Subject: Quadcopter for inspection and patrol flights

Our flight team inspects substations and pipelines, and needs its own four-rotor drone. It must also work on wet days, which now ground us. We plan to put 60 into service a year.

The drone carries a camera unit of 1.5 kg. The camera's mounting face has four M4 screws on a 100 mm square and is 126 mm wide. The unit hangs up to 240 mm below that face and must not touch the ground. It needs 12 V at 1 A, and its picture comes back to us by radio. With the camera on, we need 25 minutes of hover with a fifth of the battery left over. For gusts, full thrust should be at least 1.8 times the take-off weight.

Take-off mass with camera stays under 9.5 kg, so that one person can carry it. It is kept ready to fly in a round bay 1.9 m across and 600 mm high, with the propellers standing at any angle. All electronics need protection to IP54. Landings reach 3 g, and one side often touches first.

The battery is changed in the field without tools. While someone handles the aircraft, they must be able to make sure by hand that no motor can start, whatever the flight software does.

A small-series engineering workshop will build it. They lay up no fibre laminate, and we can't have moulds made for these numbers.

## Design

**What the flight asks for**

I set a goal of 5.9 kg for the aircraft without its camera. My sum of the pieces comes nearer 6.7 kg with the leads, so I size everything for 8.2 kg at take-off, or 80 N.

Hover time decides the rotors. Four 610 mm propellers sweep 1.17 m². The ideal hover power is 80.4^1.5 / √(2 × 1.225 × 1.17) = 426 W, and a real propeller at about 71% needs 600 W at the shafts. With 85% for motors and controllers, and 20 W for the electronics, that is about 33 A at 22.2 V. A 22 Ah pack used to 80% gives 17.6 Ah / 33 A = 32 minutes.

Propellers of 406 mm would make a handier aircraft, but they need 900 W at the shafts and give about 22 minutes. A second pack would cure that, but at 2.18 kg it takes me to 10.4 kg, over the limit. Propellers of 711 mm run out of bay: with the same gap between tips they span 1,954 mm. So I take 610 mm on a motor diagonal of 1,100 mm. The span is 1,710 mm, with 168 mm between neighbouring tips.

**The drives**

At full thrust each rotor gives 41 N at 3,350 rpm and takes 1.24 N m. In hover it takes 0.61 N m at 2,350 rpm. That is slow enough for direct drive, which spares a gearbox. I buy a frameless outrunner set of 180 rpm per volt, rated 0.7 N m. It gives 60 / (2π × 180) = 0.053 N m per ampere, so full thrust takes 1.24 / 0.053 = 23.4 A, and the controller limits at 24 A.

Two 6800 bearings sit in a turned aluminium base, their centres 13 mm apart. The propeller's pull passes down the shaft to a circlip under the lower bearing. Its groove shoulder has 6.2 mm², so 41 N puts only 7 MPa on it.

**Air for the motor, none for the controller**

In hover each drive loses about 26 W, which a closed nylon pod sheds badly. So the motors stand in moving air, and only the electronics are sealed. Air enters three slots in the pod's floor, rises through the stator and leaves under a spinning rain cover, which overhangs the pod's mouth by 4 mm, except at four notches for the motor plate's ends. Rain that gets in runs out by the same slots.

I could put the controllers in the hull, but then their heat collects there, and three motor leads run down every arm. Instead each controller has a dry room in its pod, open only to the arm. An aluminium heat spreader closes the room from below on an O-ring, and a grommet seals the motor leads where they pass the roof.

**Holding four motors still**

The bay takes the aircraft at full span, so the arms need not fold. Fixed arms avoid a joint that would have to be both stiff and watertight. Each is a 6061-T6 tube, 45 × 0.7 mm. Thrust bends it by 41 N × 0.35 m = 14.4 N m where it leaves the hull, about 13.5 MPa. Stiffness settles the size: a 25 × 1.3 mm tube weighs the same and is 3.5 times less stiff in bending.

The hull wants a closed, rounded shell with sockets in it. Laminate and moulds are excluded, so I print hull, dome and pods in PA12 powder and paint them. Nylon is soft, so the hull gets its stiffness from shape. Floor, wall, inner ring and shelf form a closed box from arm to arm. Each tube is bonded over 97 mm, and an aluminium tongue through its end ties it to the metal deck. The stubs lie on the diagonals, so they add nothing to its width on the printer.

**Reaching the battery**

A battery drawer in the side would cut through that box. I open the top instead. The hatch is 240 mm across, and the 91 × 200 mm pack measures 220 mm over its corners, so it lifts straight out. The dome hinges on the left and a toggle latch pulls it onto a sponge cord, which it squeezes by 1.3 mm of its 4 mm. Two straps and a keyed plug hold and connect the pack. The satellite receiver with its compass stands in a nylon mushroom on the dome, with a clear sky and more than 100 mm above the battery leads.

**Legs and camera**

Legs under the pods would be short to design, but a 3 g landing on one skid gives 121 N a leg. At 0.35 m from the hull that is 42 N m, three times what thrust puts into an arm. So two arches under the belly carry the skids, one ahead of the camera and one behind.

From the clamp's edge to the skid is 251 mm, so each arch sees 30 N m. A 12 × 1.5 mm tube has a section modulus of 116 mm³, which gives 261 MPa. 6061-T6 yields at about 275 MPa and leaves hardly any margin; 7075-T6 yields near 500 MPa. The bends have a 212 mm radius, which strains the outer fibre by only 2.8%.

The camera hangs on four rubber dampers between two 1.5 mm aluminium plates. Four posts catch the lower plate after 3.5 mm, so a hard landing can't pull the dampers out.

**Power and the hand stop**

The battery feeds a distribution board with a 30 A fuse for each pod. A supply pair and a signal lead run inside each arm in waves, and that slack lets a controller be plugged in outside its pod. A 12 V, 2 A converter serves the camera and the video transmitter, which takes 0.33 A.

A latching switch in the rear wall is the only supply of the controllers' gate drivers. With it out no bridge can conduct. A hand reaches it between the two rear rotors, whose tips are 168 mm apart and which can still start until it is out. So the switch must move to the end of a tail boom, behind the blades' reach. The boom's length has to be worked out, and so has its stiffness: a contact shaken open out there stops all four motors in flight. Pressing it in starts nothing; the pilot still arms by radio.

**Building and repairing it**

The inserts go in first. Arms, tongues and pods are then bonded in a jig that keeps the four motor faces in one plane. Landing gear and camera mount follow, then the motors, built on the bench, and the controllers from below. Autopilot and distribution board go into the hull before the deck closes over them. Battery, dome and propellers come last. Motors and controllers unscrew for service. A bent arm is a workshop repair, because it is bonded at both ends; I accept that for the stiffness and the seal.

**Check against the brief**

- Camera of 1.5 kg on its M4 square, 126 mm wide: it fits the 127 mm between the dampers, but when it swings it touches the posts' 16 mm washers after 1 mm, so they must shrink to 14 mm. With legs and dampers unloaded the face is 276 mm above the ground, 272 mm with the plate on its posts, against 240 mm. How much of that gap the arches take up in a 3 g landing is to be tested.
- 12 V at 1 A, and picture by radio: met, with 1.33 A drawn from the converter's 2 A.
- Hover of 25 minutes: met by calculation, 32 minutes as drawn and 29 with the boom and the stiffer hold for the arms.
- Thrust of 1.8 times the weight: to be tested, also on a nearly empty pack. At 22 V I calculate 164 N / 80 N = 2.0 as drawn, but only 1.9 with those two additions. The speed alone takes 3,350 / 180 = 18.6 V, before losses; if a low pack falls short, the motors need more rpm per volt and the controllers a higher current limit.
- 9.5 kg: to be weighed. I estimate 8.2 kg as drawn and 8.7 kg with both additions, which misses my own goal for the empty aircraft by about 1.3 kg.
- Bay of 1.9 m by 600 mm: met as drawn, 1,710 mm and 512 mm; the boom must end within 950 mm of the middle.
- IP54 for the electronics: to be tested on hull, antenna and dry rooms. For wet days the open motors must also prove themselves running in spray.
- 3 g on one skid: the arches hold, at 261 MPa of 500, and so do the 10 × 1 mm skid tubes, where 121 N at the middle of a cushion, 79 mm from the arch, gives at most 165 MPa of 275; the printed fittings between arches and skids are to be tested. A full 3 g on a single corner would double both stresses and bend arch and skid. I still have to ask the flight team whether that happens; if so, both tubes need thicker walls.
- Battery without tools: met.
- No motor can start once the switch is out: met. Reaching it safely: not met until it sits on the boom.
- No laminate made in the shop, no moulds: met. The carbon propellers are bought.
- 60 a year: not shown. The hours for printing, bonding and assembly have to be worked out with the workshop.

The weakest point is vibration. I estimate that the arms swing sideways at 41 to 44 Hz, while the rotors turn at 39 Hz in hover with the camera and pass through that band on the way to full thrust. The propellers must be balanced, and the first airframe needs a tap test. The hull must also hold the arms more stiffly, to lift that band well clear of hover; how much has to be worked out. And with four rotors, the loss of one motor brings the aircraft down. So it must never fly where it could fall on someone; whether the patrol routes allow that is a question still open with the buyer.

**Live blades and shaking arms**

The model below still lacks the boom, the stiffer hold and the smaller washers, and no aircraft goes to the flight team without all three. My guess is that boom and hold together add 0.5 kg. At 8.7 kg, thrust is 164 N / 85 N = 1.9 times the weight and hover lasts about 29 minutes, but a 3 g landing on one skid then puts 277 MPa into the arches, and the rotors hover at 40 Hz.

design.py (build123d, millimetres) builds the pieces and their assembly, and ends with product, the parts list, where each made piece names the folder of its shop programs. Its other words: bodies: what moves as one, the first standing still; joins: how the copies of a body hold; joints: a tree, each at 0 in the pose drawn; after: joints that move first; holds_by: the pair that keeps a setting, or hand, or load; stops: copies that meet at the end of a range; followers: pushed along until they touch; cables: drawn only; order: each copy with the way it comes from, and how far; show: about six seconds of the product at work; flexes: a piece that bends as the hinge; in_place: wound, tied or threaded where it sits; carries: the load of its use; yearly: how many are made in a year; spec: the ratings, loads, sizes and flows of such a product; aside: pushed off its place meanwhile; drives: what moves each axis; tools: tool points with their payload; balances: it walks, flies, swims or balances. Part 1 of 3:

FILE: design.py
"""All-weather industrial quadcopter: domed hull, four fixed arms with closed motor pods, arched landing gear."""

import collections
import functools
import math

from build123d import *
from build123d import make_hull as convex_outline


UP = (Align.CENTER, Align.CENTER, Align.MIN)
DOWN = (Align.CENTER, Align.CENTER, Align.MAX)
CLEAR = {2: 2.4, 2.5: 2.9, 3: 3.4, 4: 4.5}  # clearance holes, by screw size
PITCH = {2: 0.4, 2.5: 0.45, 3: 0.5, 4: 0.7}
INSERT_D, INSERT_L = {2: 3, 2.5: 3.5, 3: 4, 4: 5.6}, {2: 4, 2.5: 4, 3: 5, 4: 8}  # heat-set inserts, by screw size: their hole and length
SHEET = 1.5
GLUE_LINE, KEY_PLAY, MOUTH_LEAD_IN = 0.2, 0.1, 0.5
VOLTS, PHASE_AMPS = 22.2, 24  # six lithium cells; each motor at full thrust

# Layout
MOTOR_R = 550
BELLY_Z = 289  # above the floor
ARM_Z = 46  # above the belly
SEAM_Z = 96  # above the belly
ROTORS = {  # angle of the arm, sense from above, angle at which the blades stand
    "front right": (-45, 1, 22),
    "rear right": (45, -1, 10),
    "rear left": (135, 1, 0),
    "front left": (225, -1, -53),
}
ARM_ANGLES = [angle for angle, _, _ in ROTORS.values()]

SEAM_R = 143
HULL_SIDE = [(130, 0), (147, 5), (157, 20), (161, 45), (157, 72), (SEAM_R, SEAM_Z)]
HULL_LEAN = 37  # of the side at the seam, from upright
HULL_WALL, RIM_T = 1.6, 2
STUB_END, STUB_ROOT_D, STUB_END_D, STUB_BLEND = 200, 53, 48, 16
HATCH_R, LIP_T, LIP_H = 120, 2, 3
SEAL_R, SEAL_CORD, GROOVE_W, GROOVE_DEEP = 126, 4, 5, 2.7  # the sponge cord is squeezed by a third
RIB = 1.2
RING_R, RING_WINDOW, POWDER_HOLE = 105, (24, 18), 8  # inner ring; with floor, wall and shelf it makes a closed box from arm to arm
BRACE_H, GUSSET_H = 10, 24  # floor brace, and the gussets over the arch clamps
FENCE_PLAY, FENCE_H = 0.6, 3  # the fence round the autopilot locates it, clear of its case
SOCKET_START, SOCKET_WALL, WEB_T, WEB_Y = 100, 1.6, 2, 18  # two webs tie each arm's socket to floor and rim
LOCK_R, LOCK_SEAT = 114, 29  # the screw whose tip pegs an arm
PANEL_THREAD, PANEL_HOLE_PLAY, PANEL_RING_SET = 12, 0.2, 0.4  # a sealing ring lies under each fitting's head
PANEL_RING, SWITCH_RING = (12, 14, 0.5), (16, 18, 0.5)
VENT_AT, OUTLET_AT = (0, -82), (0, 82)  # in the belly
SWITCH_THREAD, SWITCH_Y, SWITCH_Z, SWITCH_BOSS = 16, 161.5, 58, (24, 6.5)  # the stop switch, in the rear wall between two rotors
SHELF_HOLE_D, STOP_LEAD_AT, COUPLER_LEAD_AT = 12, (0, 117), (-132, 36)
SHELF_EYE_AT, STAY_FOOT_AT = (-116, 0, 66), (-22, 116, 66)  # eyes on the shelf, for the antenna's lead and for the stay

# Dome; z from the seam
DOME_H, DOME_TOP_R, DOME_SHOULDER = 72, 82, 28
DOME_WALL, DOME_FLANGE_R, DOME_RIB_H = 1.3, 123, 9
DOME_BOSS_D, DOME_BOSS_H, DOME_SPANNER_D = 32, 6, 22
EYE_AT, EYE_BORE, EYE_T, EYE_GAP = (-78, 0, 49), 4, 3.2, 2.4  # the open eye that holds the antenna's lead
STAY_EYE_AT = (58, 58, 58)  # the cord that holds the open dome

# Stop hinge 40, on the left
HINGE_X, HINGE_OPEN = -139, 95
HINGE_L, HINGE_W, HINGE_T, HINGE_HEEL, HINGE_KNUCKLE, HINGE_PIN = 40, 9, 2.8, 2.57, 4.4, 2
HINGE_HOLES = [(5.6, -14), (5.6, 14)]

# Toggle latch 40 with a safety catch, and its catch plate, on the right; x runs up the slope from the lever's pivot
LATCH_PAD, LATCH_BELOW_SEAM, LATCH_BOSS = 1, 10.7, 7
LATCH_L, LATCH_W, LATCH_T, LATCH_REACH, LATCH_TAIL = 40, 15, 0.8, 15, 21
LATCH_PIVOT_Z, LATCH_NOSE, LATCH_RIVET = 5, 3.8, 2
BAIL_D, BAIL_X, BAIL_Z = 1.8, -8, 3.6  # the lever throws the bail 11
SAFETY_X, SAFETY_W, SAFETY_T, SAFETY_H, SAFETY_BARB, SAFETY_WINDOW = -11, 4, 0.2, 12, 0.6, 4.7
LEVER_STOP_L, CATCH_TAKE_UP = 3, 1.5  # the lever shuts on two ears; slots in the catch plate set the seal's squeeze
LEVER_W = LATCH_W - 2 * BAIL_D - 2
HOOK_X, HOOK_W, CATCH_L = LATCH_REACH - BAIL_D, 7.5, 9.5
LATCH_HOLE = 2.7
LATCH_HOLES = [(-6.5, 0), (-17, 0)]
CATCH_HOLES = [(HOOK_X + 6, -4.25), (HOOK_X + 6, 4.25)]

# Mushroom antenna; z from the dome's top
STEM_D, STEM_H = 11, 34
STEM_BORE, STEM_SPIGOT_L, STEM_KEY = 8, 5, 3  # the bore passes the lead's plug; a notch clocks the compass
STEM_FOOT_D, STEM_FOOT_T, STEM_FLAT = 28, 1.5, 12.5  # the flat on its foot clocks the stem
STEM_THREAD, STEM_PITCH, STEM_THREAD_L = 12, 0.75, 10
STEM_RELIEF_D, STEM_RELIEF_L = 10.8, 2
STEM_RING_BORE, RING_CORD, RING_GROOVE = 19, 1.5, (2.1, 1.15)  # O-rings
CAP_R, DISH_H, CAP_H, CAP_WALL = 31.5, 11, 10, 1.4
GNSS_D, GNSS_T, GNSS_PATCH, GNSS_SEAT = 42, 1.6, (25, 25, 4), -2
GNSS_POST_R, GNSS_PIN_D = 18, 2  # pins on two neighbouring posts take the receiver one way only

ARM_D = 45
ARM_WALL, ARM_START = 0.7, 103
NECK_END = 74  # from the motor's axis
ARM_L = MOTOR_R - NECK_END - ARM_START
BUNG_R, BUNG_T, BUNG_GRIP = 130, 10, 1.6  # holds the leads in the arm
SUPPLY_D, SUPPLY_DROP, SIGNAL_D, SIGNAL_DROP = 3.4, 14, 2, 9  # the leads in the arm, under its axis
SLACK_SWING, SLACK_PITCH = 11, 40  # they lie in waves, so that the controller can be plugged in outside the pod
KEY_W, KEY_L = 5, 6  # the notch that clocks the pod
TONGUE_R, TONGUE_SLIT, TONGUE_WINDOW = (86, 123), 1.6, (16, 30)  # it sits in two slits of the arm, clocks it, and ties it to the deck
TONGUE_HOLES = [(92, -13), (92, 13)]  # along and across the arm

POD_R, POD_BULGE, POD_TOP, POD_BOTTOM, POD_SLOPE = 53.5, 460, 29, -44, 8
POD_BLEND, POD_TOP_EDGE, POD_BOTTOM_EDGE = 16, 3, 4
POD_WALL, SPIGOT_L = 1.2, 30
POD_MOUTH_R, POD_LIP_H = 45, 6  # the lip round the rotor keeps the spent air from the stator's inlet
LUG_R, LUG_D, LUG_H, LUG_PLAY = 47, 8, 11, 0.3
ROOM_R, ROOM_TOP, ROOM_END, ROOM_WALL = 34, -3.5, -58, 1  # the controller's dry room, open only to the arm
KEEL_END, ROOF_T = -79, 3  # a keel and a thick roof carry the neck's bending to the lugs and the dry room
LEDGE_R, LEDGE_H = 39.8, 4.5  # seat of the heat spreader
AIR_SLOT_R, AIR_SLOT_W, AIR_SLOT_ARC = 44, 7, 56  # round the dry room air rises to the motor and rain runs out
PHASE_D, GUIDE_X, GUIDE, GUIDE_T, GUIDE_GRIP = 2.4, -28, (17, 8.4), 3, 0.4  # the phase leads, and their grommet in the room's roof
GUIDE_LEDGE, GUIDE_COLLAR = 1, 1.5

# Motor; z from its mounting face
MOTOR_Z = 4  # above the arm's axis
PLATE_T, PLATE_ARM_W, PLATE_ROOT = 2.5, 22, 10
LUG_TOP = MOTOR_Z - PLATE_T
MOUNT_R = 15  # four M4 on a circle of 30
PILOT_D, PILOT_H, PILOT_PLAY = 21, 1.5, 0.15
BEARING_BORE, BEARING_D, BEARING_W, BEARING_INNER_D = 10, 19, 5, 12.9  # 6800
BEARING_Z, BEARING_SEAT_D = (2.5, 15.5), BEARING_D - 0.01  # seat K7
BASE_R, BASE_NECK_R, BASE_BORE = 20.5, 12, 16.5
BASE_H = BEARING_Z[1] + BEARING_W
BASE_LIGHT_D, BASE_LIGHT_L, BASE_TAP_L, BASE_DRILL_L = 6, 13, 9, 12
STATOR_BORE, STATOR_D, STATOR_Z, STATOR_H, TEETH = 38, 80, 7, 8, 36
YOKE_R, TOOTH_W, SHOE_W, SHOE_T = 31, 2.6, 4.6, 0.8
CHANNEL_R, CHANNEL_CORNER, STATOR_SPOKE_W = (21, 29), 1.5, 3  # cooling channels between the stator's hub and its yoke
COIL_R, COIL_W, COIL_OVER = (31.5, 39.1), 4.7, 1.5  # one layer of 0.9 wire
ROTOR_D, ROTOR_BORE, RING_Z, MAGNETS, MAGNET_W, AIR_GAP = 87, 84.6, (6, 18), 42, 4.5, 0.5
BOND = 0.04  # play of the bonded seats, on the diameter
COVER_SPIGOT_Z, COVER_RECESS_D, COVER_WEB_Z = 15.5, 81, (19.5, 22)
COVER_LIP_D, COVER_BOSS_D, SEAT_Z = 25, 30, 30
WINDOW_R, WINDOW_CORNER, SPOKE_W, SPOKES = (18.5, 38), 5.5, 7, 6
SPACER_T, SPACER_D, SPACER_BORE = 1, 12.8, 10.2
HUB_Z = BASE_H + SPACER_T
SHAFT_BORE, SHAFT_PRESS, SHAFT_END, SHAFT_TOP = 6.8, 0.03, 0.4, 38
SHAFT_HEAD_D, SHAFT_HEAD_Z, SHAFT_HEAD_T, SHAFT_PILOT_D, HEAD_RECESS_D = 13, 28.5, 1.3, 9.9, 13.4
CLIP_GROOVE_D, CLIP_GROOVE_W, CLIP_T = 9.6, 1.1, 1  # DIN 471 for a shaft of 10
LEAD_IN = 0.3
RAIN_R, RAIN_TOP, RAIN_RIM, RAIN_T = 49, 29.4, 28.4, 1  # it overhangs the pod's mouth
RAIN_SCREW_R, RAIN_SEAT_Z, RAIN_POST_D = 28, 27, 6

# Propeller 24 x 10 in; its seat: a pilot of 10 and four M3 on a circle of 20
PROP_HUB_D, PROP_HUB_H, PROP_BORE, PROP_SCREW_R = 33, 15, 10, 10
PROP_PLATE_D, PROP_PLATE_T = 30, 2
BLADE = [  # radius, chord, thickness, pitch angle, height of the chord's middle
    (9, 25, 11, 0, 7), (20, 27, 10, 7, 7.5), (34, 32, 8, 17, 9), (54, 44, 6, 23, 10.5), (82, 54, 5, 23, 11.5),
    (120, 53, 4.4, 18.5, 11), (170, 45, 3.5, 13.5, 9.5), (220, 36, 2.7, 10.5, 8), (265, 27, 2, 8.5, 6.5),
    (292, 19, 1.5, 8, 5.7), (305, 9, 1, 7.5, 5.3),
]

# Heat spreader and speed controller; z from the pod's underside
SPREADER_D, SPREADER_T = 76, 2
SPREADER_SCREW_R, SINK_D, SPREADER_EAR_D = 40.5, 5.6, 8.4  # ISO 10642 M2.5
SPREADER_RING_BORE, SPREADER_PLAY = 70, 0.3
ESC_D, ESC_Z, BOARD_T = 66, 6, 1.6
ESC_HOLES = [(0, 27.5), (0, -27.5), (-27.5, 0)]
ESC_POST_D, ESC_TAP_L, ESC_DRILL_L, BOARD_HOLE = 7, 4.2, 5, 3.2  # the posts' holes are blind
PEDESTAL_X, PEDESTAL, PEDESTAL_H, GAP_PAD_T = 13, (14, 40), 5.2, 1  # under the transistors
ESC_SUPPLY_AT, ESC_PHASE_AT, ESC_SIGNAL_AT = (-22, 15), (27, 0), (-25, -9)  # its sockets
BRIDGE_PITCH = 13

DECK_Z, DECK_R = 41, 111
DECK_TOP = DECK_Z + SHEET
DECK_SLOT, DECK_SLOT_PITCH, DECK_END_SLOT, DECK_END_SLOT_Y = (76, 9), 17, (20, 9), 77
GROMMETS = [(-93.5, -11), (-93.5, 13), (92.5, -19.5)]
GROMMET_HOLE, GROMMET_BORE, GROMMET_D, GROMMET_FLANGE = 14, 10, 18, 2
TIE_W, TIE_T, TIE_HEAD, ANTENNA_LEAD_D = 2.5, 1, (5, 4.7, 3.6), 3
STOP_W, STOP_H, STOP_LIP, STOP_FLARE, STOP_RELIEF, BEND_R = 30, 16, 8, 30, 2, 1.5
BATTERY = (91, 200, 64)
BATTERY_PLAY, BATTERY_PAD, BATTERY_PAD_T = 6, (84, 20), 2  # the bay is 212 long
END_PAD = (26, 9, 8)  # foam on each end stop takes up the pack's play
BATTERY_Z = DECK_TOP + BATTERY_PAD_T
STRAP_Y, STRAP_W, STRAP_T = 50, 20, 1.2
RADIOS = {  # size, and place on the deck
    "Control receiver": ((27, 46, 14), (-70, -26)),
    "Telemetry modem": ((28, 53, 11), (-70, 25.5)),
    "Video transmitter": ((28, 42, 14), (69, -30)),
}
RADIO_PORTS = {  # whose socket it is, on which side, and where along that side
    "control": ("Control receiver", -1, 14), "telemetry": ("Telemetry modem", -1, -14),
    "video power": ("Video transmitter", 1, 14), "video in": ("Video transmitter", 1, 7),
}
RADIO_HOLES = [(0, -14), (0, 14)]
AERIALS = {  # whose it is, its coax socket on that radio, and its angle on the shelf: they hang under the battery and outside the deck
    "Control aerial-1": ("Control receiver", (-7, -17), 195), "Control aerial-2": ("Control receiver", (7, -17), 285),
    "Modem aerial-1": ("Telemetry modem", (0, 17), 105), "Video aerial-1": ("Video transmitter", (0, -17), 345),
}
AERIAL_R, AERIAL_D, AERIAL_L, AERIAL_COLLAR, COAX_D, COAX_SOCKET = 138, 7, 34, (10, 5), 1.4, (4, 4)
COUPLER, COUPLER_AT, COUPLER_PITCH = (8, 22, 6), (-117, 30), 12  # the dome's lead is parted here

AUTOPILOT, GEL_PAD, GEL_PAD_PITCH = (34, 57, 17), (10, 10, 4), (22, 44)
AUTOPILOT_Z = BRACE_H + GEL_PAD[2]
PORT_Z = 9
PORTS = {  # place on the autopilot's case, and the way that each faces
    "front right": (10, -AUTOPILOT[1] / 2, -90), "front left": (-10, -AUTOPILOT[1] / 2, -90),
    "rear right": (10, AUTOPILOT[1] / 2, 90), "rear left": (-10, AUTOPILOT[1] / 2, 90),
    "payload": (0, AUTOPILOT[1] / 2, 90), "power": (AUTOPILOT[0] / 2, -18, 0),
    "receiver": (-AUTOPILOT[0] / 2, -14, 180), "satellite": (-AUTOPILOT[0] / 2, 0, 180),
    "modem": (-AUTOPILOT[0] / 2, 10, 180), "stop": (-AUTOPILOT[0] / 2, 20, 180),
}
PLUG, PLUG_IN, SIGNAL_SOCKET, SIGNAL_PITCH = (7, 6.4, 3.6), 4, (4.8, 8.25, 4.4), 1.25  # JST GH of four poles
POLES = {"video supply": 2, "video power": 2, "stop supply": 3, "stop": 3, "payload supply": 5, "autopilot supply": 6, "power": 6}  # no supply fits another's socket
LEAD_KINDS = {2: "Video supply", 3: "Stop", 4: "Signal", 5: "Payload supply", 6: "Autopilot supply"}  # by their poles
PDB, PDB_X, PDB_Z = (62, 72), 60, 17
PDB_HOLES = [(x, y) for x in (-26.5, 26.5) for y in (-31.5, 31.5)]
Connector = collections.namedtuple("Connector", "long wide high wall reach grip pins pitch pin")
AS150 = Connector(28, 13, 20, 1, 10, 24, 2, 15, 6)
XT30 = Connector(10.2, 5.2, 12, 0.7, 6, 9, 2, 5, 1.8)
MR30 = Connector(12, 5.2, 11, 0.7, 6, 9, 3, 3.5, 1.6)
PIN_PLAY, PLUG_GRIP, AS150_AT = 0.2, 0.02, (16, 7)
XT30_AT = {"front right": (15.5, -1), "rear right": (5.5, 1), "rear left": (-15.5, 1), "front left": (-5.5, -1)}  # x, and which edge
XT30_INSET = 8  # of its pins from the board's edge
XT30_NOSE, XT30_LEGS, XT30_LEG_D = 14, [(-5.5, 5), (5.5, 5)], 0.8  # XT30PW-F, from between its pins
PDB_OUTLETS = {"autopilot supply": (-26, 0), "video supply": (27.5, -19), "payload supply": (-26, 18), "stop supply": (-17, 18)}

ARCH_D, ARCH_Y, ARCH_CROWN, ARCH_R, ARCH_ANGLE = 12, 115, 61, 212, 68
SKID_D, SKID_L = 10, 500
ARCH_WALL, SKID_WALL = 1.5, 1
CUSHION_D, CUSHION_L, CUSHION_GRIP, END_PLUG_T = 30, 116, 1, 2
PLUG_RIB_GRIP, PLUG_RIB_PITCH = 0.6, 3
SKID_Z = CUSHION_D / 2
ARCH_Z = BELLY_Z - SHEET - ARCH_D / 2
LEG_STOP = 7  # from the skid's axis to the end of the arch
ARCH_SIN, ARCH_COS = math.sin(math.radians(ARCH_ANGLE)), math.cos(math.radians(ARCH_ANGLE))
LEG_L = (ARCH_Z - SKID_Z - ARCH_R * (1 - ARCH_COS)) / ARCH_SIN - LEG_STOP
SKID_X = ARCH_CROWN + ARCH_R * ARCH_SIN + (LEG_L + LEG_STOP) * ARCH_COS
TEE_L, TEE_H, TEE_WALL, TEE_PLAY = 36, 36, 2.6, 0.2
TEE_SLIT, TEE_SCREW_X, TEE_EAR_W, TEE_EAR_H, TEE_NUT_SEAT = 1, 11.5, 9, 4.5, 3  # its pinch ears point inward
CLAMP_X, CLAMP_W = 55, 12
CLAMP_L, CLAMP_WALL, CLAMP_EAR_T, CLAMP_GAP, CLAMP_SCREW_Y, CLAMP_ROOT = 42, 2.5, 4, 0.3, 16, 3.2
CLAMP_SEATS = [(x * CLAMP_X, y * ARCH_Y) for x in (-1, 1) for y in (-1, 1)]
CLAMP_HOLES = [(x, y + dy) for x, y in CLAMP_SEATS for dy in (-CLAMP_SCREW_Y, CLAMP_SCREW_Y)]
RAIL_X, RAIL_KNEE_Y, RAIL_W, CROSSBAR_W, CROSSBAR_ROOT, RAIL_EYE_D, RAIL_EYE_ROOT = 72, 62, 16, 12, 4, 26, 2
RAIL_HOLES, BELLY_BOSS_D = [(x * RAIL_X, y * 28) for x in (-1, 1) for y in (-1, 1)], 11
EDGE_BREAK = 0.3  # on both faces of the belly plate, wherever a hand or a damper meets its edge

# Payload mount. Its face has four M4 on a square of 100, and is free over a width of 126
PAYLOAD_SQUARE, PAYLOAD_RAIL_W, PAYLOAD_BAR_W = 100, 24, 16
DAMPERS = [(x * RAIL_X, y * PAYLOAD_SQUARE / 2) for x in (-1, 1) for y in (-1, 1)]
DAMPER_D, DAMPER_H, DAMPER_NECK, DAMPER_WALL, DAMPER_LIP_D, DAMPER_LIP_T = 21, 10, 12, 2.5, 17, 2
DROP_SLEEVE, DROP_WASHER, DROP_HOLE = (4.3, 8, 15), (4.3, 16, 1.2), 11  # four posts end the dampers' stretch, and catch the plate
PAYLOAD_HOLES = [(x * PAYLOAD_SQUARE / 2, y * PAYLOAD_SQUARE / 2) for x in (-1, 1) for y in (-1, 1)]
PAYLOAD_Z = -2 * SHEET - DAMPER_H
CLINCH = {3: (4.2, 6.3, 1.5), 4: (5.4, 7.9, 2)}  # clinch nuts, by screw size: hole, body and height


def along(angle):
    return Vector(math.cos(math.radians(angle)), 0, math.sin(math.radians(angle)))


POD_FLOOR = Plane((0, 0, POD_BOTTOM), x_dir=along(POD_SLOPE), z_dir=along(POD_SLOPE + 90))
POD_NECK = Plane((-NECK_END, 0, 0), x_dir=(0, 0, -1), z_dir=(-1, 0, 0))
XT30_MOUTH = Plane((0, XT30_NOSE, XT30.wide / 2), x_dir=(0, 0, -1), z_dir=(0, 1, 0))  # of a socket that lies on the board
LATCH_FACE = Plane(Vector(SEAM_R, 0, 0) + along(HULL_LEAN) * LATCH_PAD - along(HULL_LEAN + 90) * LATCH_BELOW_SEAM,
                   x_dir=along(HULL_LEAN + 90), z_dir=along(HULL_LEAN))  # from the middle of the seam
SWITCH_FACE = Plane((0, SWITCH_Y, SWITCH_Z), x_dir=(1, 0, 0), z_dir=(0, 1, 0))
AERIAL_PLACES = [Rot(0, 0, angle) * Pos(AERIAL_R, 0, DECK_Z) for _, _, angle in AERIALS.values()]
DECK_HOLES = [tuple(Vector(hole).rotate(Axis.Z, angle))[:2] for angle in ARM_ANGLES for hole in TONGUE_HOLES]
FLIP = Rot(180, 0, 0)


def turned(outline):
    """A section of (radius, z), to be revolved about z."""
    with BuildSketch(Plane.XZ) as section:
        Polygon(*outline, align=None)
    return section.sketch


def round_places(radius, count, start=0):
    return [(radius * math.cos(a), radius * math.sin(a)) for a in (math.radians(start + 360 * k / count) for k in range(count))]


def insert_holes(size, places, plane=Plane.XY, past=1.5):
    """The holes of heat-set inserts, as a solid to take away; they run down from the plane."""
    with BuildPart(mode=Mode.PRIVATE) as holes:
        with Locations(*[plane.location * Pos(*place) for place in places]):
            Cylinder(INSERT_D[size] / 2, INSERT_L[size] + past, align=DOWN)
    return holes.part


def ring_groove(bore):
    """The outline of the groove for an O-ring of that bore."""
    with BuildSketch(mode=Mode.PRIVATE) as groove:
        Circle((bore + RING_CORD + RING_GROOVE[0]) / 2)
        Circle((bore + RING_CORD - RING_GROOVE[0]) / 2, mode=Mode.SUBTRACT)
    return groove.sketch


def eye(long, gap=0):
    """An eye at the origin, on a post so long that runs along y; a lead snaps in through the gap."""
    with BuildPart(mode=Mode.PRIVATE) as part:
        with BuildSketch():
            Circle(EYE_BORE)
            Rectangle(2 * EYE_BORE, long, align=(Align.CENTER, Align.MIN))
            Circle(EYE_BORE / 2, mode=Mode.SUBTRACT)
            if gap:
                Rectangle(2 * EYE_BORE, gap, align=(Align.MIN, Align.CENTER), mode=Mode.SUBTRACT)
        extrude(amount=EYE_T / 2, both=True)
    return part.part


# ---------------------------------------------------------------- hull and dome

@functools.cache
def hull_body(inset=0):
    """The round body up to the seam, less a skin of that thickness."""
    side = Edge.make_spline([Vector(r, z) for r, z in HULL_SIDE], [Vector(1, 0), Vector(0, 1).rotate(Axis.Z, HULL_LEAN)])
    points = [side @ (k / 12) + (side % (k / 12)).rotate(Axis.Z, 90) * inset for k in range(13)]
    with BuildPart(mode=Mode.PRIVATE) as body:
        with BuildSketch(Plane.XZ):
            with BuildLine():
                Spline(*points, tangents=[side % 0, side % 1])
                Polyline(points[-1], (0, points[-1].Y), (0, inset), points[0])
            make_face()
        revolve(axis=Axis.Z)
    return body.part


def arm_plane(angle, radius):
    """Square to an arm, at that radius; its y is up."""
    out = Vector(1, 0, 0).rotate(Axis.Z, angle)
    return Plane(out * radius + Vector(0, 0, ARM_Z), x_dir=out.rotate(Axis.Z, 90), z_dir=out)


def hull_frame():
    """What stiffens the hull inside: ring, shelf, floor brace, arm sockets with their webs, gussets and bosses."""
    outward = (Align.MIN, Align.CENTER, Align.MIN)
    fence = [side + 2 * FENCE_PLAY for side in AUTOPILOT[:2]]
    with BuildPart(mode=Mode.PRIVATE) as frame:
        with Locations((0, 0, DECK_Z)):
            Cylinder(STUB_END, RIB, align=DOWN)
        Cylinder(RING_R + RIB / 2, DECK_Z, align=UP)
        Cylinder(RING_R - RIB / 2, DECK_Z, align=UP, mode=Mode.SUBTRACT)
        with BuildSketch(*[arm_plane(a, RING_R - 10) for a in range(0, 360, 90)]):
            with Locations((0, DECK_Z / 2 - ARM_Z)):
                RectangleRounded(*RING_WINDOW, 6)
        with BuildSketch(*[arm_plane(a, RING_R - 10) for a in ARM_ANGLES]):
            with Locations((0, BRACE_H - ARM_Z)), GridLocations(WEB_Y, 0, 2, 1):
                Circle(POWDER_HOLE / 2)
        extrude(amount=20, mode=Mode.SUBTRACT)
        with PolarLocations(0, 4, 45):
            Box(RING_R, RIB, BRACE_H, align=outward)
            with GridLocations(0, 2 * WEB_Y, 1, 2):
                with Locations((math.sqrt(RING_R ** 2 - WEB_Y ** 2), 0, 0)):
                    Box(STUB_END - RING_R, WEB_T, ARM_Z, align=outward)
                with Locations((HATCH_R, 0, ARM_Z)):
                    Box(STUB_END - HATCH_R, WEB_T, SEAM_Z - ARM_Z, align=outward)
            with Locations((LOCK_R, 0, ARM_Z)):
                Cylinder(4, LOCK_SEAT, align=UP)
        with BuildSketch(*[arm_plane(a, SOCKET_START) for a in ARM_ANGLES]):
            Circle(ARM_D / 2 + GLUE_LINE + SOCKET_WALL)
        extrude(amount=STUB_END - SOCKET_START)
        with PolarLocations(math.sqrt(RING_R ** 2 - CLAMP_X ** 2), 2, 90), GridLocations(0, 2 * CLAMP_X, 1, 2):
            Box(RING_R, RIB, GUSSET_H, align=outward)
        with BuildSketch(Plane.XY.offset(BRACE_H - RIB)):  # the autopilot's platform, and its fence
            RectangleRounded(fence[0] + 2 * RIB, fence[1] + 2 * RIB, 4)
        extrude(amount=AUTOPILOT_Z + FENCE_H - BRACE_H + RIB)
        with BuildSketch(Plane.XY.offset(BRACE_H)):
            RectangleRounded(*fence, 4 - RIB)
        extrude(amount=AUTOPILOT[2], mode=Mode.SUBTRACT)
        with Locations(*[(PDB_X + x, y) for x, y in PDB_HOLES]):
            Cylinder(3.75, PDB_Z, align=UP)
        with Locations(*DAMPERS):
            Cylinder(DAMPER_D / 2 + 1, DAMPER_LIP_T + 0.5 + HULL_WALL, align=UP)
        with Locations(*AERIAL_PLACES):
            Cylinder(AERIAL_COLLAR[0] / 2, AERIAL_COLLAR[1], align=DOWN)
            Cylinder((AERIAL_D + 2 * GLUE_LINE) / 2, AERIAL_COLLAR[1], align=DOWN, mode=Mode.SUBTRACT)
        with Locations((*STOP_LEAD_AT, DECK_Z), (*COUPLER_LEAD_AT, DECK_Z)):
            Cylinder(SHELF_HOLE_D / 2, RIB, align=DOWN, mode=Mode.SUBTRACT)
        add(Plane(SHELF_EYE_AT, x_dir=(-1, 0, 0), z_dir=(0, -1, 0)).location * eye(SHELF_EYE_AT[2] - DECK_Z, EYE_GAP))
        add(Plane(STAY_FOOT_AT, x_dir=(0, 1, 0), z_dir=(-1, 0, 0)).location * eye(STAY_FOOT_AT[2] - DECK_Z))
        with Locations((HINGE_X + HINGE_W / 2, 0, SEAM_Z)):
            Box(HINGE_W + 10, HINGE_L + 4, HINGE_T + INSERT_L[2] + 3, align=DOWN)
        add(hull_body(HULL_WALL / 2), mode=Mode.INTERSECT)
    return frame.part


def make_hull():
    seam, bore = Plane.XY.offset(SEAM_Z), ARM_D / 2 + GLUE_LINE
    latch = Plane(Pos(0, 0, SEAM_Z) * LATCH_FACE.location)
    root = STUB_END - 60
    with BuildPart() as hull:
        add(hull_body())
        with Locations(*[arm_plane(a, root).location for a in ARM_ANGLES]):
            Cone(STUB_ROOT_D / 2, STUB_END_D / 2, STUB_END - root, align=UP)
        fillet([e for e in hull.edges().filter_by(GeomType.BSPLINE) if abs(e.center().Y) > ARM_D], STUB_BLEND)
        with BuildPart(mode=Mode.SUBTRACT):  # the room inside, under the rim
            add(hull_body(HULL_WALL))
            split(bisect_by=seam.offset(-RIM_T), keep=Keep.BOTTOM)
        add(hull_frame())
        with BuildSketch(latch):  # pad of the latch
            with Locations((-LATCH_TAIL - 2, 0)):
                RectangleRounded(LATCH_L, LATCH_W - 2, 3, align=(Align.MIN, Align.CENTER))
        extrude(amount=-LATCH_BOSS)
        split(bisect_by=seam, keep=Keep.BOTTOM)
        # rim: a rain lip round the hatch, and the seal's groove
        under = SEAM_Z - GROOVE_DEEP - RIM_T
        revolve(turned([(HATCH_R - 1, under), (SEAL_R + GROOVE_W, under), (SEAL_R + GROOVE_W, SEAM_Z - 1), (HATCH_R + LIP_T, SEAM_Z - 1),
                        (HATCH_R + LIP_T, SEAM_Z + LIP_H - 1), (HATCH_R + LIP_T - 1, SEAM_Z + LIP_H), (HATCH_R - 1, SEAM_Z + LIP_H)]), Axis.Z)
        with Locations((0, 0, under - 1)):
            Cylinder(HATCH_R, 20, align=UP, mode=Mode.SUBTRACT)
        with BuildSketch(seam):
            Circle(SEAL_R + GROOVE_W / 2)
            Circle(SEAL_R - GROOVE_W / 2, mode=Mode.SUBTRACT)
        extrude(amount=-GROOVE_DEEP, mode=Mode.SUBTRACT)
        with Locations((HINGE_X + HINGE_W + 0.2, 0, SEAM_Z)):
            Box(3 * HINGE_W, HINGE_L + 0.6, HINGE_T, align=(Align.MAX, Align.CENTER, Align.MAX), mode=Mode.SUBTRACT)
        # arm sockets: a stop for the tube, its bore with a lead-in, the tongue's grooves, and the hole of the lock screw's insert
        with Locations(*[arm_plane(a, SOCKET_START - 1).location for a in ARM_ANGLES]):
            Cylinder(bore - 2, ARM_START - SOCKET_START + 2, align=UP, mode=Mode.SUBTRACT)
        with Locations(*[arm_plane(a, ARM_START).location for a in ARM_ANGLES]):
            Cylinder(bore, STUB_END, align=UP, mode=Mode.SUBTRACT)
        with Locations(*[arm_plane(a, STUB_END).location for a in ARM_ANGLES]):
            Cone(bore - MOUTH_LEAD_IN, bore + MOUTH_LEAD_IN, 2 * MOUTH_LEAD_IN, align=DOWN, mode=Mode.SUBTRACT)
        with Locations((0, 0, DECK_Z - SHEET / 2)), PolarLocations(sum(TONGUE_R) / 2, 4, 45):
            Box(TONGUE_R[1] - TONGUE_R[0] + 2 * GLUE_LINE, ARM_D + 2 * GLUE_LINE, SHEET + 2 * GLUE_LINE, mode=Mode.SUBTRACT)
        add(insert_holes(3, round_places(LOCK_R, 4, 45), Plane.XY.offset(ARM_Z + LOCK_SEAT), 3), mode=Mode.SUBTRACT)
        with Locations(SWITCH_FACE.location):  # the stop switch's boss
            Cylinder(SWITCH_BOSS[0] / 2, SWITCH_BOSS[1], align=DOWN)
            Cylinder((SWITCH_THREAD + PANEL_HOLE_PLAY) / 2, SWITCH_BOSS[1], align=DOWN, mode=Mode.SUBTRACT)
        # belly; each clamp draws its arch against a solid block
        with BuildSketch():
            with Locations(*CLAMP_SEATS):
                SlotCenterToCenter(2 * CLAMP_SCREW_Y, BELLY_BOSS_D, rotation=90)
            with Locations(*RAIL_HOLES):
                Circle(BELLY_BOSS_D / 2)
        extrude(amount=INSERT_L[4] + 4)
        with Locations(*DAMPERS):
            Cylinder(DAMPER_LIP_D / 2 + 1, DAMPER_LIP_T + 0.5, align=UP, mode=Mode.SUBTRACT)
        with Locations(VENT_AT, OUTLET_AT):
            Cylinder((PANEL_THREAD + PANEL_HOLE_PLAY) / 2, HULL_WALL + 1, align=UP, mode=Mode.SUBTRACT)
        add(insert_holes(4, [(x, -y) for x, y in CLAMP_HOLES + RAIL_HOLES], Plane(FLIP), 2), mode=Mode.SUBTRACT)
        add(insert_holes(3, PDB_HOLES, Plane((PDB_X, 0, PDB_Z)), 3), mode=Mode.SUBTRACT)
        add(insert_holes(2, HINGE_HOLES, Plane((HINGE_X, 0, SEAM_Z - HINGE_T)), 1), mode=Mode.SUBTRACT)
        add(insert_holes(2.5, LATCH_HOLES, latch), mode=Mode.SUBTRACT)
    return hull.part


@functools.cache
def dome_body(inset=0):
    """The dome as a solid, less a skin of that thickness."""
    lean = math.atan2(SEAM_R - DOME_TOP_R, DOME_H)
    foot = SEAM_R - inset / math.cos(lean)
    with BuildPart(mode=Mode.PRIVATE) as body:
        with BuildSketch(Plane.XZ) as section:
            Polygon((0, 0), (foot, 0), (foot - (DOME_H - inset) * math.tan(lean), DOME_H - inset), (0, DOME_H - inset), align=None)
            fillet(section.vertices().group_by(Axis.Y)[-1].sort_by(Axis.X)[-1], DOME_SHOULDER - inset)
        revolve(axis=Axis.Z)
    return body.part


def make_dome():
    foot = DOME_H - STEM_FOOT_T
    with BuildPart() as dome:
        add(dome_body())
        with BuildPart(mode=Mode.SUBTRACT):
            add(dome_body(DOME_WALL))
            split(bisect_by=Plane.XY.offset(RIM_T), keep=Keep.TOP)
        Cylinder(DOME_FLANGE_R, 2 * RIM_T + 1, mode=Mode.SUBTRACT)
        with BuildPart():  # ribs, the antenna's boss, the two eyes and the hinge's block
            with Locations((0, 0, DOME_H)):
                Cylinder(DOME_BOSS_D / 2, DOME_RIB_H, align=DOWN)
                with PolarLocations(0, 4, 45):
                    Box(SEAM_R, RIB, DOME_RIB_H, align=(Align.MIN, Align.CENTER, Align.MAX))
            with Locations((0, 0, DOME_H - DOME_BOSS_H)):
                Cylinder(DOME_SPANNER_D / 2, DOME_RIB_H, align=DOWN, mode=Mode.SUBTRACT)
            for at, gap in ((EYE_AT, EYE_GAP), (STAY_EYE_AT, 0)):
                add(Plane(at, x_dir=(0, 1, 0), z_dir=(1, 0, 0)).location * eye(DOME_H, gap))
            with Locations((HINGE_X + HINGE_W / 2, 0, 1)):
                Box(HINGE_W + 5, HINGE_L + 4, HINGE_T + INSERT_L[2] + 2, align=UP)
            add(dome_body(DOME_WALL / 2), mode=Mode.INTERSECT)
        with BuildSketch(LATCH_FACE):  # pad of the catch plate
            with Locations((HOOK_X + CATCH_L + 1.5, 0)):
                RectangleRounded(2 * CATCH_L, LATCH_W + 2, 3, align=(Align.MAX, Align.CENTER))
        extrude(amount=-LATCH_BOSS)
        split(bisect_by=Plane.XY, keep=Keep.TOP)
        # the edge behind the hinge's pin is cut back, so that it clears the rim when the dome stands open
        split(bisect_by=Plane((HINGE_X + 0.2, 0, 0), z_dir=along(90 - HINGE_OPEN - 1)), keep=Keep.TOP)
        with Locations((HINGE_X + HINGE_W + 0.2, 0, 0)):
            Box(3 * HINGE_W, HINGE_L + 0.6, HINGE_T, align=(Align.MAX, Align.CENTER, Align.MIN), mode=Mode.SUBTRACT)
        with Locations((0, 0, DOME_H)):
            Hole(STEM_THREAD / 2 + 0.2)
        with BuildSketch(Plane.XY.offset(foot)):
            Circle(STEM_FOOT_D / 2 + 0.2)
            split(bisect_by=Plane.YZ.offset(STEM_FLAT + KEY_PLAY), keep=Keep.BOTTOM)
        extrude(amount=STEM_FOOT_T, mode=Mode.SUBTRACT)
        extrude(Pos(0, 0, foot) * ring_groove(STEM_RING_BORE), -RING_GROOVE[1], mode=Mode.SUBTRACT)
        add(insert_holes(2, HINGE_HOLES, Plane(Pos(HINGE_X, 0, HINGE_T) * FLIP), 0.5), mode=Mode.SUBTRACT)
        add(insert_holes(2.5, CATCH_HOLES, LATCH_FACE), mode=Mode.SUBTRACT)
    return dome.part


def make_dome_seal():
    with BuildPart() as seal:
        Torus(SEAL_R, SEAL_CORD / 2)
    return seal.part


def hinge_leaf(side):
    """A leaf of the shut hinge, under (-1) or over (1) the seam; the pin lies along y. The slope behind the pin is the stop."""
    pitch = HINGE_L / 3
    with BuildPart(mode=Mode.PRIVATE) as leaf:
        with BuildSketch(Plane.XZ):
            Polygon(*[(0, 0), (HINGE_W, 0), (HINGE_W, side * HINGE_T), (-HINGE_HEEL, side * HINGE_T)][::side], align=None)
        extrude(amount=HINGE_L / 2, both=True)
        for k in (-1, 0, 1):
            with Locations(Location((0, k * pitch, 0), (90, 0, 0))):
                if (k == 0) == (side > 0):
                    Cylinder(HINGE_KNUCKLE / 2, pitch - 0.1)
                else:
                    Cylinder(HINGE_KNUCKLE / 2 + 0.1, pitch + 0.01, mode=Mode.SUBTRACT)
        with Locations(*[Location((x, y, 0), (90 + 90 * side, 0, 0)) for x, y in HINGE_HOLES]):
            CounterSinkHole(CLEAR[2] / 2, 2.3, counter_sink_angle=90)
    return leaf.part


def make_hinge_hull_leaf():
    with BuildPart() as leaf:
        add(hinge_leaf(-1))
        Cylinder(HINGE_PIN / 2, HINGE_L, rotation=(90, 0, 0))
    return leaf.part


def make_hinge_dome_leaf():
    with BuildPart() as leaf:
        add(hinge_leaf(1))
        Cylinder(HINGE_PIN / 2 + 0.03, HINGE_L, rotation=(90, 0, 0), mode=Mode.SUBTRACT)
    return leaf.part


def make_latch_base():
    wide, ear = LEVER_W - 2 * LATCH_T - 0.3, LATCH_NOSE - LATCH_T - 0.3
    with BuildPart() as base:
        with Locations(((ear - LATCH_TAIL) / 2, 0, 0)):
            Box(LATCH_TAIL + ear, wide, LATCH_T, align=UP)
        fillet(base.edges().filter_by(Axis.Z).group_by(Axis.X)[0], wide / 3)
        with BuildSketch(Plane.XZ):  # two ears carry the pivot, and two stop the lever
            with Locations((0, LATCH_PIVOT_Z)):
                Circle(ear)
                Rectangle(2 * ear, LATCH_PIVOT_Z, align=(Align.CENTER, Align.MAX))
            with Locations((SAFETY_X, 0)):
                Rectangle(LEVER_STOP_L, LATCH_PIVOT_Z + LATCH_NOSE - LATCH_T, align=(Align.MAX, Align.MIN))
        extrude(amount=wide / 2, both=True)
        with Locations((0, 0, LATCH_T)):
            Box(LATCH_L, wide - 2 * LATCH_T, LATCH_W, align=UP, mode=Mode.SUBTRACT)
        with Locations(*LATCH_HOLES):
            Hole(LATCH_HOLE / 2)
        with Locations(Location((0, 0, LATCH_PIVOT_Z), (90, 0, 0))):
            Cylinder(LATCH_RIVET / 2, LEVER_W + 1.4)
            with Locations((0, 0, -LEVER_W / 2 - 0.4), (0, 0, LEVER_W / 2 + 0.4)):
                Cylinder(0.8 * LATCH_RIVET, 0.6)
    return base.part


def make_latch_safety():
    """A leaf spring on the base: it stands through the lever, and its barb holds the lever down until a finger pushes it back."""
    barb = LATCH_PIVOT_Z + LATCH_NOSE + 0.1
    with BuildPart() as leaf:
        with BuildSketch(Plane.XZ):
            with Locations((SAFETY_X, LATCH_T)):
                Rectangle(LEVER_STOP_L, SAFETY_T, align=(Align.MAX, Align.MIN))
                Rectangle(SAFETY_T, SAFETY_H - LATCH_T, align=(Align.MAX, Align.MIN))
            Polygon((SAFETY_X, barb), (SAFETY_X + SAFETY_BARB, barb), (SAFETY_X, SAFETY_H), align=None)
        extrude(amount=SAFETY_W / 2, both=True)
    return leaf.part


def make_latch_lever():
    top, tail, t = LATCH_PIVOT_Z + LATCH_NOSE, LATCH_REACH - LATCH_L, LATCH_T
    with BuildPart() as lever:
        with BuildSketch(Plane.XZ):  # the flanges, deep at the pivots
            with Locations((0, LATCH_PIVOT_Z)):
                Circle(LATCH_NOSE)
            with Locations((BAIL_X, BAIL_Z)):
                Circle(BAIL_D / 2 + t)
            with Locations((0.72 * tail, top - t)):
                Circle(t)
            convex_outline()
        extrude(amount=LEVER_W / 2, both=True)
        with Locations((0, 0, top - t)):
            Box(2 * LATCH_L, LEVER_W - 2 * t, LATCH_W, align=DOWN, mode=Mode.SUBTRACT)
        with Locations((LATCH_L / 2, 0, top)):
            Box(LATCH_L, LEVER_W - 2 * t, 4 * t, mode=Mode.SUBTRACT)
        with Locations((SAFETY_X + 0.1, 0, top)):
            Box(SAFETY_WINDOW, SAFETY_W + 0.6, 4 * t, align=(Align.MAX, Align.CENTER, Align.CENTER), mode=Mode.SUBTRACT)
        with BuildSketch(Plane.XZ):  # the finger tab
            Polygon((0.7 * tail, top), (0.85 * tail, top), (tail, top + 2 * t), (tail, top + t), (0.85 * tail, top - t), (0.7 * tail, top - t), align=None)
        extrude(amount=LEVER_W / 2, both=True)
        for x, z, d in ((0, LATCH_PIVOT_Z, LATCH_RIVET), (BAIL_X, BAIL_Z, BAIL_D)):
            with Locations(Location((x, 0, z), (90, 0, 0))):
                Cylinder(d / 2 + 0.05, LATCH_W, mode=Mode.SUBTRACT)
    return lever.part


def make_latch_bail():
    y, back, front, inner = (LATCH_W - BAIL_D) / 2, BAIL_X - BAIL_D / 2 - 0.2, LATCH_REACH - BAIL_D / 2, LEVER_W / 2 - LATCH_T
    with BuildPart() as bail:
        with BuildLine():
            path = FilletPolyline((back, -y, BAIL_Z), (front, -y, BAIL_Z), (front, y, BAIL_Z), (back, y, BAIL_Z), radius=1.3 * BAIL_D)
        with BuildSketch(Plane((back, -y, BAIL_Z), z_dir=(1, 0, 0))):
            Circle(BAIL_D / 2)
        sweep(path=path)
        with Locations(*[Location((BAIL_X, side * (inner + y) / 2, BAIL_Z), (90, 0, 0)) for side in (-1, 1)]):
            Cylinder(BAIL_D / 2 - 0.02, y - inner)  # its ends turn in, through the lever's flanges
    return bail.part


def make_catch_plate():
    t, top = LATCH_T, BAIL_Z + 0.75 * BAIL_D
    with BuildPart() as plate:
        with BuildSketch():
            with Locations((HOOK_X + 0.2, 0)):
                RectangleRounded(CATCH_L - 0.2, LATCH_W, 1.2, align=(Align.MIN, Align.CENTER))
            with Locations(*CATCH_HOLES):
                SlotCenterToCenter(CATCH_TAKE_UP, LATCH_HOLE, mode=Mode.SUBTRACT)
        extrude(amount=t)
        with BuildSketch(Plane.XZ):  # the hook curls over the bail
            with Locations((HOOK_X + BAIL_D, top)):
                Circle(BAIL_D + t)
                Circle(BAIL_D, mode=Mode.SUBTRACT)
                Rectangle(LATCH_W, LATCH_W, align=(Align.MAX, Align.MIN), mode=Mode.INTERSECT)
            Polygon((HOOK_X - t, top), (HOOK_X - t, 0), (HOOK_X + 1, 0), (HOOK_X + 1, t), (HOOK_X, t), (HOOK_X, top), align=None)
        extrude(amount=HOOK_W / 2, both=True)
    return plate.part


# ---------------------------------------------------------------- antenna

def make_antenna_stem():
    bore, foot, thread, r = STEM_BORE / 2, -STEM_FOOT_T, STEM_THREAD / 2, STEM_D / 2
    end, top, relief = foot - STEM_THREAD_L, STEM_H + STEM_SPIGOT_L, STEM_RELIEF_D / 2
    with BuildPart() as stem:
        revolve(turned([(bore, end), (relief, end), (thread, end + thread - relief), (thread, foot - STEM_RELIEF_L), (relief, foot - STEM_RELIEF_L),
                        (relief, foot), (STEM_FOOT_D / 2, foot), (STEM_FOOT_D / 2, 0), (r, 0), (r, top - LEAD_IN), (r - LEAD_IN, top), (bore, top)]), Axis.Z)
        split(bisect_by=Plane.YZ.offset(STEM_FLAT), keep=Keep.BOTTOM)
        with Locations((r, 0, top)):
            Box(STEM_D, STEM_KEY, STEM_KEY, align=DOWN, mode=Mode.SUBTRACT)
    return stem.part


def half_bowl(height, inset, side):
    """Half of the mushroom, under (-1) or over (1) its widest line."""
    with BuildPart(mode=Mode.PRIVATE) as bowl:
        with BuildSketch(Plane.XZ):
            Ellipse(CAP_R - inset, height - inset)
            Rectangle(2 * CAP_R, 2 * CAP_R, align=(Align.MIN, Align.MIN if side > 0 else Align.MAX), mode=Mode.INTERSECT)
        revolve(axis=Axis.Z)
    return bowl.part


def make_antenna_dish():
    lip = CAP_R - CAP_WALL - 0.6
    with BuildPart() as dish:
        add(half_bowl(DISH_H, 0, -1))
        add(half_bowl(DISH_H, CAP_WALL, -1), mode=Mode.SUBTRACT)
        revolve(turned([(lip - 1.2, -4), (lip + 1, -1.5), (lip + 1, 0), (lip, 0), (lip, 1.5), (lip - 1.2, 1.5)]), Axis.Z)  # locates the cap
        with Locations((0, 0, -DISH_H)):  # the stem's socket, with its key
            Cylinder(STEM_D / 2 + 1.5, STEM_SPIGOT_L + 1, align=UP)
            Cylinder(STEM_D / 2 + KEY_PLAY, STEM_SPIGOT_L, align=UP, mode=Mode.SUBTRACT)
            Cone(STEM_D / 2 + MOUTH_LEAD_IN, STEM_D / 2, MOUTH_LEAD_IN, align=UP, mode=Mode.SUBTRACT)
            with Locations((STEM_D / 2 - 0.5, 0, STEM_SPIGOT_L)):
                Box(STEM_KEY, STEM_KEY - 2 * KEY_PLAY, STEM_KEY - MOUTH_LEAD_IN, align=DOWN)
            Cylinder(STEM_BORE / 2, DISH_H, align=UP, mode=Mode.SUBTRACT)
        with Locations((0, 0, GNSS_SEAT)), PolarLocations(GNSS_POST_R, 2, 0, 180):
            Cylinder(GNSS_PIN_D / 2 - KEY_PLAY, GNSS_T + 0.5, align=UP)
        with BuildPart():  # four posts carry the receiver
            with Locations((0, 0, GNSS_SEAT)), PolarLocations(GNSS_POST_R, 4):
                Cylinder(3, DISH_H, align=DOWN)
            add(half_bowl(DISH_H, CAP_WALL / 2, -1), mode=Mode.INTERSECT)
    return dish.part


def make_antenna_cap():
    with BuildPart() as cap:
        add(half_bowl(CAP_H, 0, 1))
        add(half_bowl(CAP_H, CAP_WALL, 1), mode=Mode.SUBTRACT)
    return cap.part


def make_satellite_receiver():
    with BuildPart() as receiver:
        Cylinder(GNSS_D / 2, GNSS_T, align=UP)
        with PolarLocations(GNSS_POST_R, 2, 0, 180):
            Hole(GNSS_PIN_D / 2)
        with Locations((0, 0, GNSS_T)):
            Box(*GNSS_PATCH, align=UP)
        Box(*PLUG[:2], 2, align=DOWN)
    return receiver.part


# ---------------------------------------------------------------- arm and pod

def notch_outline(play=0):
    """The notch at the arm's outer end, which lies at x = 0."""
    with BuildSketch(mode=Mode.PRIVATE) as notch:
        SlotOverall(2 * (KEY_L - play), KEY_W - 2 * play)
    return notch.sketch


def make_arm():
    with BuildPart() as arm:
        with BuildSketch(Plane.YZ):
            Circle(ARM_D / 2)
            Circle(ARM_D / 2 - ARM_WALL, mode=Mode.SUBTRACT)
        extrude(amount=ARM_L)
        with Locations((LOCK_R - ARM_START, 0, 0)):
            Cylinder(CLEAR[3] / 2, ARM_D, align=UP, mode=Mode.SUBTRACT)
        with BuildSketch(Plane((ARM_L, 0, 0))):
            add(notch_outline())
        extrude(amount=-ARM_D, mode=Mode.SUBTRACT)
        with Locations((0, 0, DECK_Z - SHEET / 2 - ARM_Z)):
            Box(2 * (TONGUE_R[1] - ARM_START), 2 * ARM_D, TONGUE_SLIT, mode=Mode.SUBTRACT)
    return arm.part


def make_arm_tongue(nut_hole=CLINCH[3][0]):
    """Its x is the radius along the arm."""
    with BuildPart() as tongue:
        with BuildSketch() as outline:
            with Locations((sum(TONGUE_R) / 2, 0)):
                Rectangle(TONGUE_R[1] - TONGUE_R[0], ARM_D)
            fillet(outline.vertices().group_by(Axis.X)[0], 6)
            chamfer(outline.vertices().group_by(Axis.X)[-1], MOUTH_LEAD_IN)
            with Locations(((ARM_START + TONGUE_R[1]) / 2 - 3, 0)):
                RectangleRounded(*TONGUE_WINDOW, 6, mode=Mode.SUBTRACT)
            with Locations(*TONGUE_HOLES):
                Circle(nut_hole / 2, mode=Mode.SUBTRACT)
        extrude(amount=SHEET)
    return tongue.part

def make_arm_bung():
    """Closed-cell foam; its y is up. It is slit from the rim to go over the leads, and the pod's dry room breathes through the slit: drawn whole"""
    with BuildPart() as bung:
        with BuildSketch():
            Circle((ARM_D + BUNG_GRIP) / 2 - ARM_WALL)
            with Locations((0, -SUPPLY_DROP)), GridLocations(XT30.pitch, 0, 2, 1):
                Circle(SUPPLY_D / 2, mode=Mode.SUBTRACT)
            with Locations((0, -SIGNAL_DROP)):
                Circle(SIGNAL_D / 2, mode=Mode.SUBTRACT)
        extrude(amount=BUNG_T)
    return bung.part


@functools.cache
def pod_body(inset=0):
    """The pod as a solid, with the neck and the arm's spigot, less a skin of that thickness."""
    spigot = ARM_D / 2 - ARM_WALL - GLUE_LINE
    neck = spigot - inset if inset else ARM_D / 2
    with BuildPart(mode=Mode.PRIVATE) as body:
        with BuildSketch(Plane.XZ):
            with BuildLine():
                flank = CenterArc((POD_R - POD_BULGE, 0), POD_BULGE - inset, -8, 16)
                Polyline(flank @ 1, (0, (flank @ 1).Y), (0, (flank @ 0).Y), flank @ 0)
            make_face()
        revolve(axis=Axis.Z)
        with Locations(POD_NECK.offset(SPIGOT_L).location):
            Cylinder(neck, SPIGOT_L + NECK_END - 30, align=DOWN)
        fillet(body.edges().filter_by(GeomType.BSPLINE), POD_BLEND + inset)
        split(bisect_by=Plane.XY.offset(POD_TOP - inset), keep=Keep.BOTTOM)
        fillet(body.faces().sort_by(Axis.Z)[-1].edges(), POD_TOP_EDGE - inset)
        split(bisect_by=POD_FLOOR.offset(inset), keep=Keep.TOP)
        fillet(body.faces().filter_by(GeomType.PLANE).sort_by(Axis.Z)[0].edges(), POD_BOTTOM_EDGE - inset)
        if not inset:
            with BuildSketch(POD_NECK):
                Circle(ARM_D)
                Circle(spigot, mode=Mode.SUBTRACT)
            extrude(amount=SPIGOT_L, mode=Mode.SUBTRACT)
            chamfer(body.faces().sort_by(Axis.X)[0].edges(), LEAD_IN)
    return body.part


def dry_room(wall, end):
    """The room over the heat spreader and the quarter of the pod from there to the neck, grown by a wall, as far as x = end."""
    apex = wall * math.sqrt(2)
    with BuildPart(mode=Mode.PRIVATE) as room:
        with Locations(POD_FLOOR.location):
            Cylinder(ROOM_R + wall, POD_TOP - POD_BOTTOM, align=UP)
        with BuildSketch():
            Polygon((apex, 0), (end, apex - end), (end, end - apex), align=None)
        extrude(amount=2 * POD_BOTTOM)
        split(bisect_by=Plane.XY.offset(ROOM_TOP + wall), keep=Keep.BOTTOM)
    return room.part


def pod_frame():
    """The dry room's walls, the wall that shuts the neck above it, the neck's keel, and the motor's lugs on their ribs."""
    with BuildPart(mode=Mode.PRIVATE) as frame:
        add(dry_room(ROOM_WALL, ROOM_END - ROOM_WALL))
        with Locations((ROOM_END, 0, ROOM_TOP)):
            Box(ROOM_WALL, 2 * POD_R, 2 * POD_TOP, align=(Align.MAX, Align.CENTER, Align.MIN))
        with Locations((0, 0, ROOM_TOP + ROOM_WALL)), PolarLocations(0, 2, -45, 180):
            Box(POD_R, ROOM_WALL, POD_R, align=(Align.MIN, Align.CENTER, Align.MAX))
        add(dry_room(0, -NECK_END), mode=Mode.SUBTRACT)
        with BuildPart():
            with Locations((KEEL_END, 0, ROOM_TOP)):
                Box(-KEEL_END - ROOM_R, POD_WALL, 4 * POD_TOP, align=(Align.MIN, Align.CENTER, Align.CENTER))
            with Locations((0, 0, MOTOR_Z)):
                Cylinder(POD_MOUTH_R + POD_WALL / 2, POD_TOP, align=UP, mode=Mode.SUBTRACT)
            with Locations(POD_FLOOR.location):
                Cylinder(ROOM_R + 1, ROOM_TOP - POD_BOTTOM, align=UP, mode=Mode.SUBTRACT)
        with BuildSketch(Plane.XY.offset(ROOM_TOP)):
            Polygon((GUIDE_X, GUIDE_X), (GUIDE_X, -GUIDE_X), (KEEL_END, -KEEL_END), (KEEL_END, KEEL_END), align=None)
        extrude(amount=ROOF_T)
        with BuildSketch(Plane.XY.offset(LUG_TOP)):
            with PolarLocations(LUG_R + LUG_D, 4, 45):
                SlotCenterToCenter(2 * LUG_D, LUG_D)
        extrude(amount=-LUG_H)
        add(pod_body(POD_WALL / 2), mode=Mode.INTERSECT)
    return frame.part


def arc_slot(radius, width, angle):
    """A slot along a circle about the origin, centred on +x."""
    arc = Edge.make_circle(radius, start_angle=0, end_angle=angle).rotate(Axis.Z, -angle / 2)
    with BuildSketch(mode=Mode.PRIVATE) as slot:
        SlotArc(arc, width)
    return slot.sketch


def guide_outline(grow=0):
    with BuildSketch(mode=Mode.PRIVATE) as outline:
        SlotOverall(GUIDE[0] + 2 * grow, GUIDE[1] + 2 * grow, rotation=90)
    return outline.sketch


def spreader_outline(grow=0):
    with BuildSketch(mode=Mode.PRIVATE) as outline:
        Circle(SPREADER_D / 2 + grow)
        with PolarLocations(SPREADER_SCREW_R, 4, 45):
            Circle(SPREADER_EAR_D / 2 + grow)
        fillet([v for v in outline.vertices() if abs(math.hypot(v.X, v.Y) - SPREADER_D / 2 - grow) < 0.01 and abs(v.Y) > 1], 4 - grow)
    return outline.sketch


def make_pod():
    seat, roof = POD_FLOOR.offset(SPREADER_T), Pos(GUIDE_X, 0, ROOM_TOP)
    with BuildPart() as pod:
        add(pod_body())
        add(pod_body(POD_WALL), mode=Mode.SUBTRACT)
        add(pod_frame())
        # mouth, with a notch over each lug for the motor plate and its screws
        with Locations((0, 0, POD_TOP)):
            Cylinder(POD_MOUTH_R + POD_WALL, POD_LIP_H, align=DOWN)
        with BuildSketch(Plane.XY.offset(POD_TOP)):
            Circle(POD_MOUTH_R)
            with PolarLocations(LUG_R - LUG_D, 4, 45):
                SlotCenterToCenter(2 * LUG_D, LUG_D + 2 * LUG_PLAY)
        extrude(amount=-POD_LIP_H, mode=Mode.SUBTRACT)
        add(insert_holes(3, round_places(LUG_R, 4, 45), Plane.XY.offset(LUG_TOP), 2), mode=Mode.SUBTRACT)
        # the grommet's collar stands over the water on the roof; its hole passes the phase plug
        extrude(roof * guide_outline(GUIDE_COLLAR), GUIDE_COLLAR + GUIDE_T)
        extrude(roof * Pos(0, 0, GUIDE_COLLAR) * guide_outline(), GUIDE_T, mode=Mode.SUBTRACT)
        extrude(roof * guide_outline(-GUIDE_LEDGE), GUIDE_COLLAR, mode=Mode.SUBTRACT)
        # underside: the heat spreader's recess, ledge and O-ring, and the air slots round it
        extrude(POD_FLOOR.location * spreader_outline(LEDGE_R - SPREADER_D / 2), LEDGE_H)
        with Locations(seat.location), PolarLocations(SPREADER_SCREW_R, 4, 45):
            Cylinder(LUG_D / 2, INSERT_L[2.5] + 3, align=UP)
        extrude(POD_FLOOR.location * spreader_outline(SPREADER_PLAY), SPREADER_T, mode=Mode.SUBTRACT)
        with Locations(POD_FLOOR.location):
            Cylinder(ROOM_R, LEDGE_H, align=UP, mode=Mode.SUBTRACT)
        extrude(seat.location * ring_groove(SPREADER_RING_BORE), RING_GROOVE[1], mode=Mode.SUBTRACT)
        add(insert_holes(2.5, round_places(SPREADER_SCREW_R, 4, 45), Plane(seat.location * FLIP)), mode=Mode.SUBTRACT)
        with BuildSketch(POD_FLOOR):
            with PolarLocations(0, 3, -90, 270):
                add(arc_slot(AIR_SLOT_R, AIR_SLOT_W, AIR_SLOT_ARC))
        extrude(amount=SPREADER_T, mode=Mode.SUBTRACT)
        with BuildPart():  # the key that clocks the pod on its arm
            with BuildSketch(Plane((-NECK_END, 0, POD_WALL + GLUE_LINE - ARM_D / 2))):
                add(notch_outline(KEY_PLAY))
            extrude(amount=-2 * POD_WALL)
            with Locations(POD_NECK.location):
                Cylinder(ARM_D / 2, KEY_L, align=UP, mode=Mode.INTERSECT)
    return pod.part


def make_heat_spreader():
    with BuildPart() as spreader:
        extrude(spreader_outline(), SPREADER_T)
        with BuildSketch(Plane((PEDESTAL_X, 0, 0))):
            RectangleRounded(*PEDESTAL, 3)
        extrude(amount=PEDESTAL_H)
        with Locations((0, 0, ESC_Z)), Locations(*ESC_HOLES):
            Cylinder(ESC_POST_D / 2, ESC_Z, align=DOWN)
            Cylinder(3 / 2, ESC_TAP_L, align=DOWN, mode=Mode.SUBTRACT)  # M3
            Cylinder((3 - PITCH[3]) / 2, ESC_DRILL_L, align=DOWN, mode=Mode.SUBTRACT)
        with Locations(FLIP), PolarLocations(SPREADER_SCREW_R, 4, 45):
            CounterSinkHole(CLEAR[2.5] / 2, SINK_D / 2, counter_sink_angle=90)
    return spreader.part


def make_gap_pad():
    with BuildPart() as pad:
        with BuildSketch():
            RectangleRounded(*PEDESTAL, 3)
        extrude(amount=GAP_PAD_T)
    return pad.part


def make_speed_controller():
    with BuildPart() as board:
        Cylinder(ESC_D / 2, BOARD_T, align=UP)
        with Locations(*ESC_HOLES):
            Hole(BOARD_HOLE / 2)
        for at, kind in ((ESC_SUPPLY_AT, XT30), (ESC_PHASE_AT, MR30)):
            with Locations(at), GridLocations(0, kind.pitch, 1, kind.pins):
                Hole((kind.pin + PIN_PLAY) / 2)
    return board.part
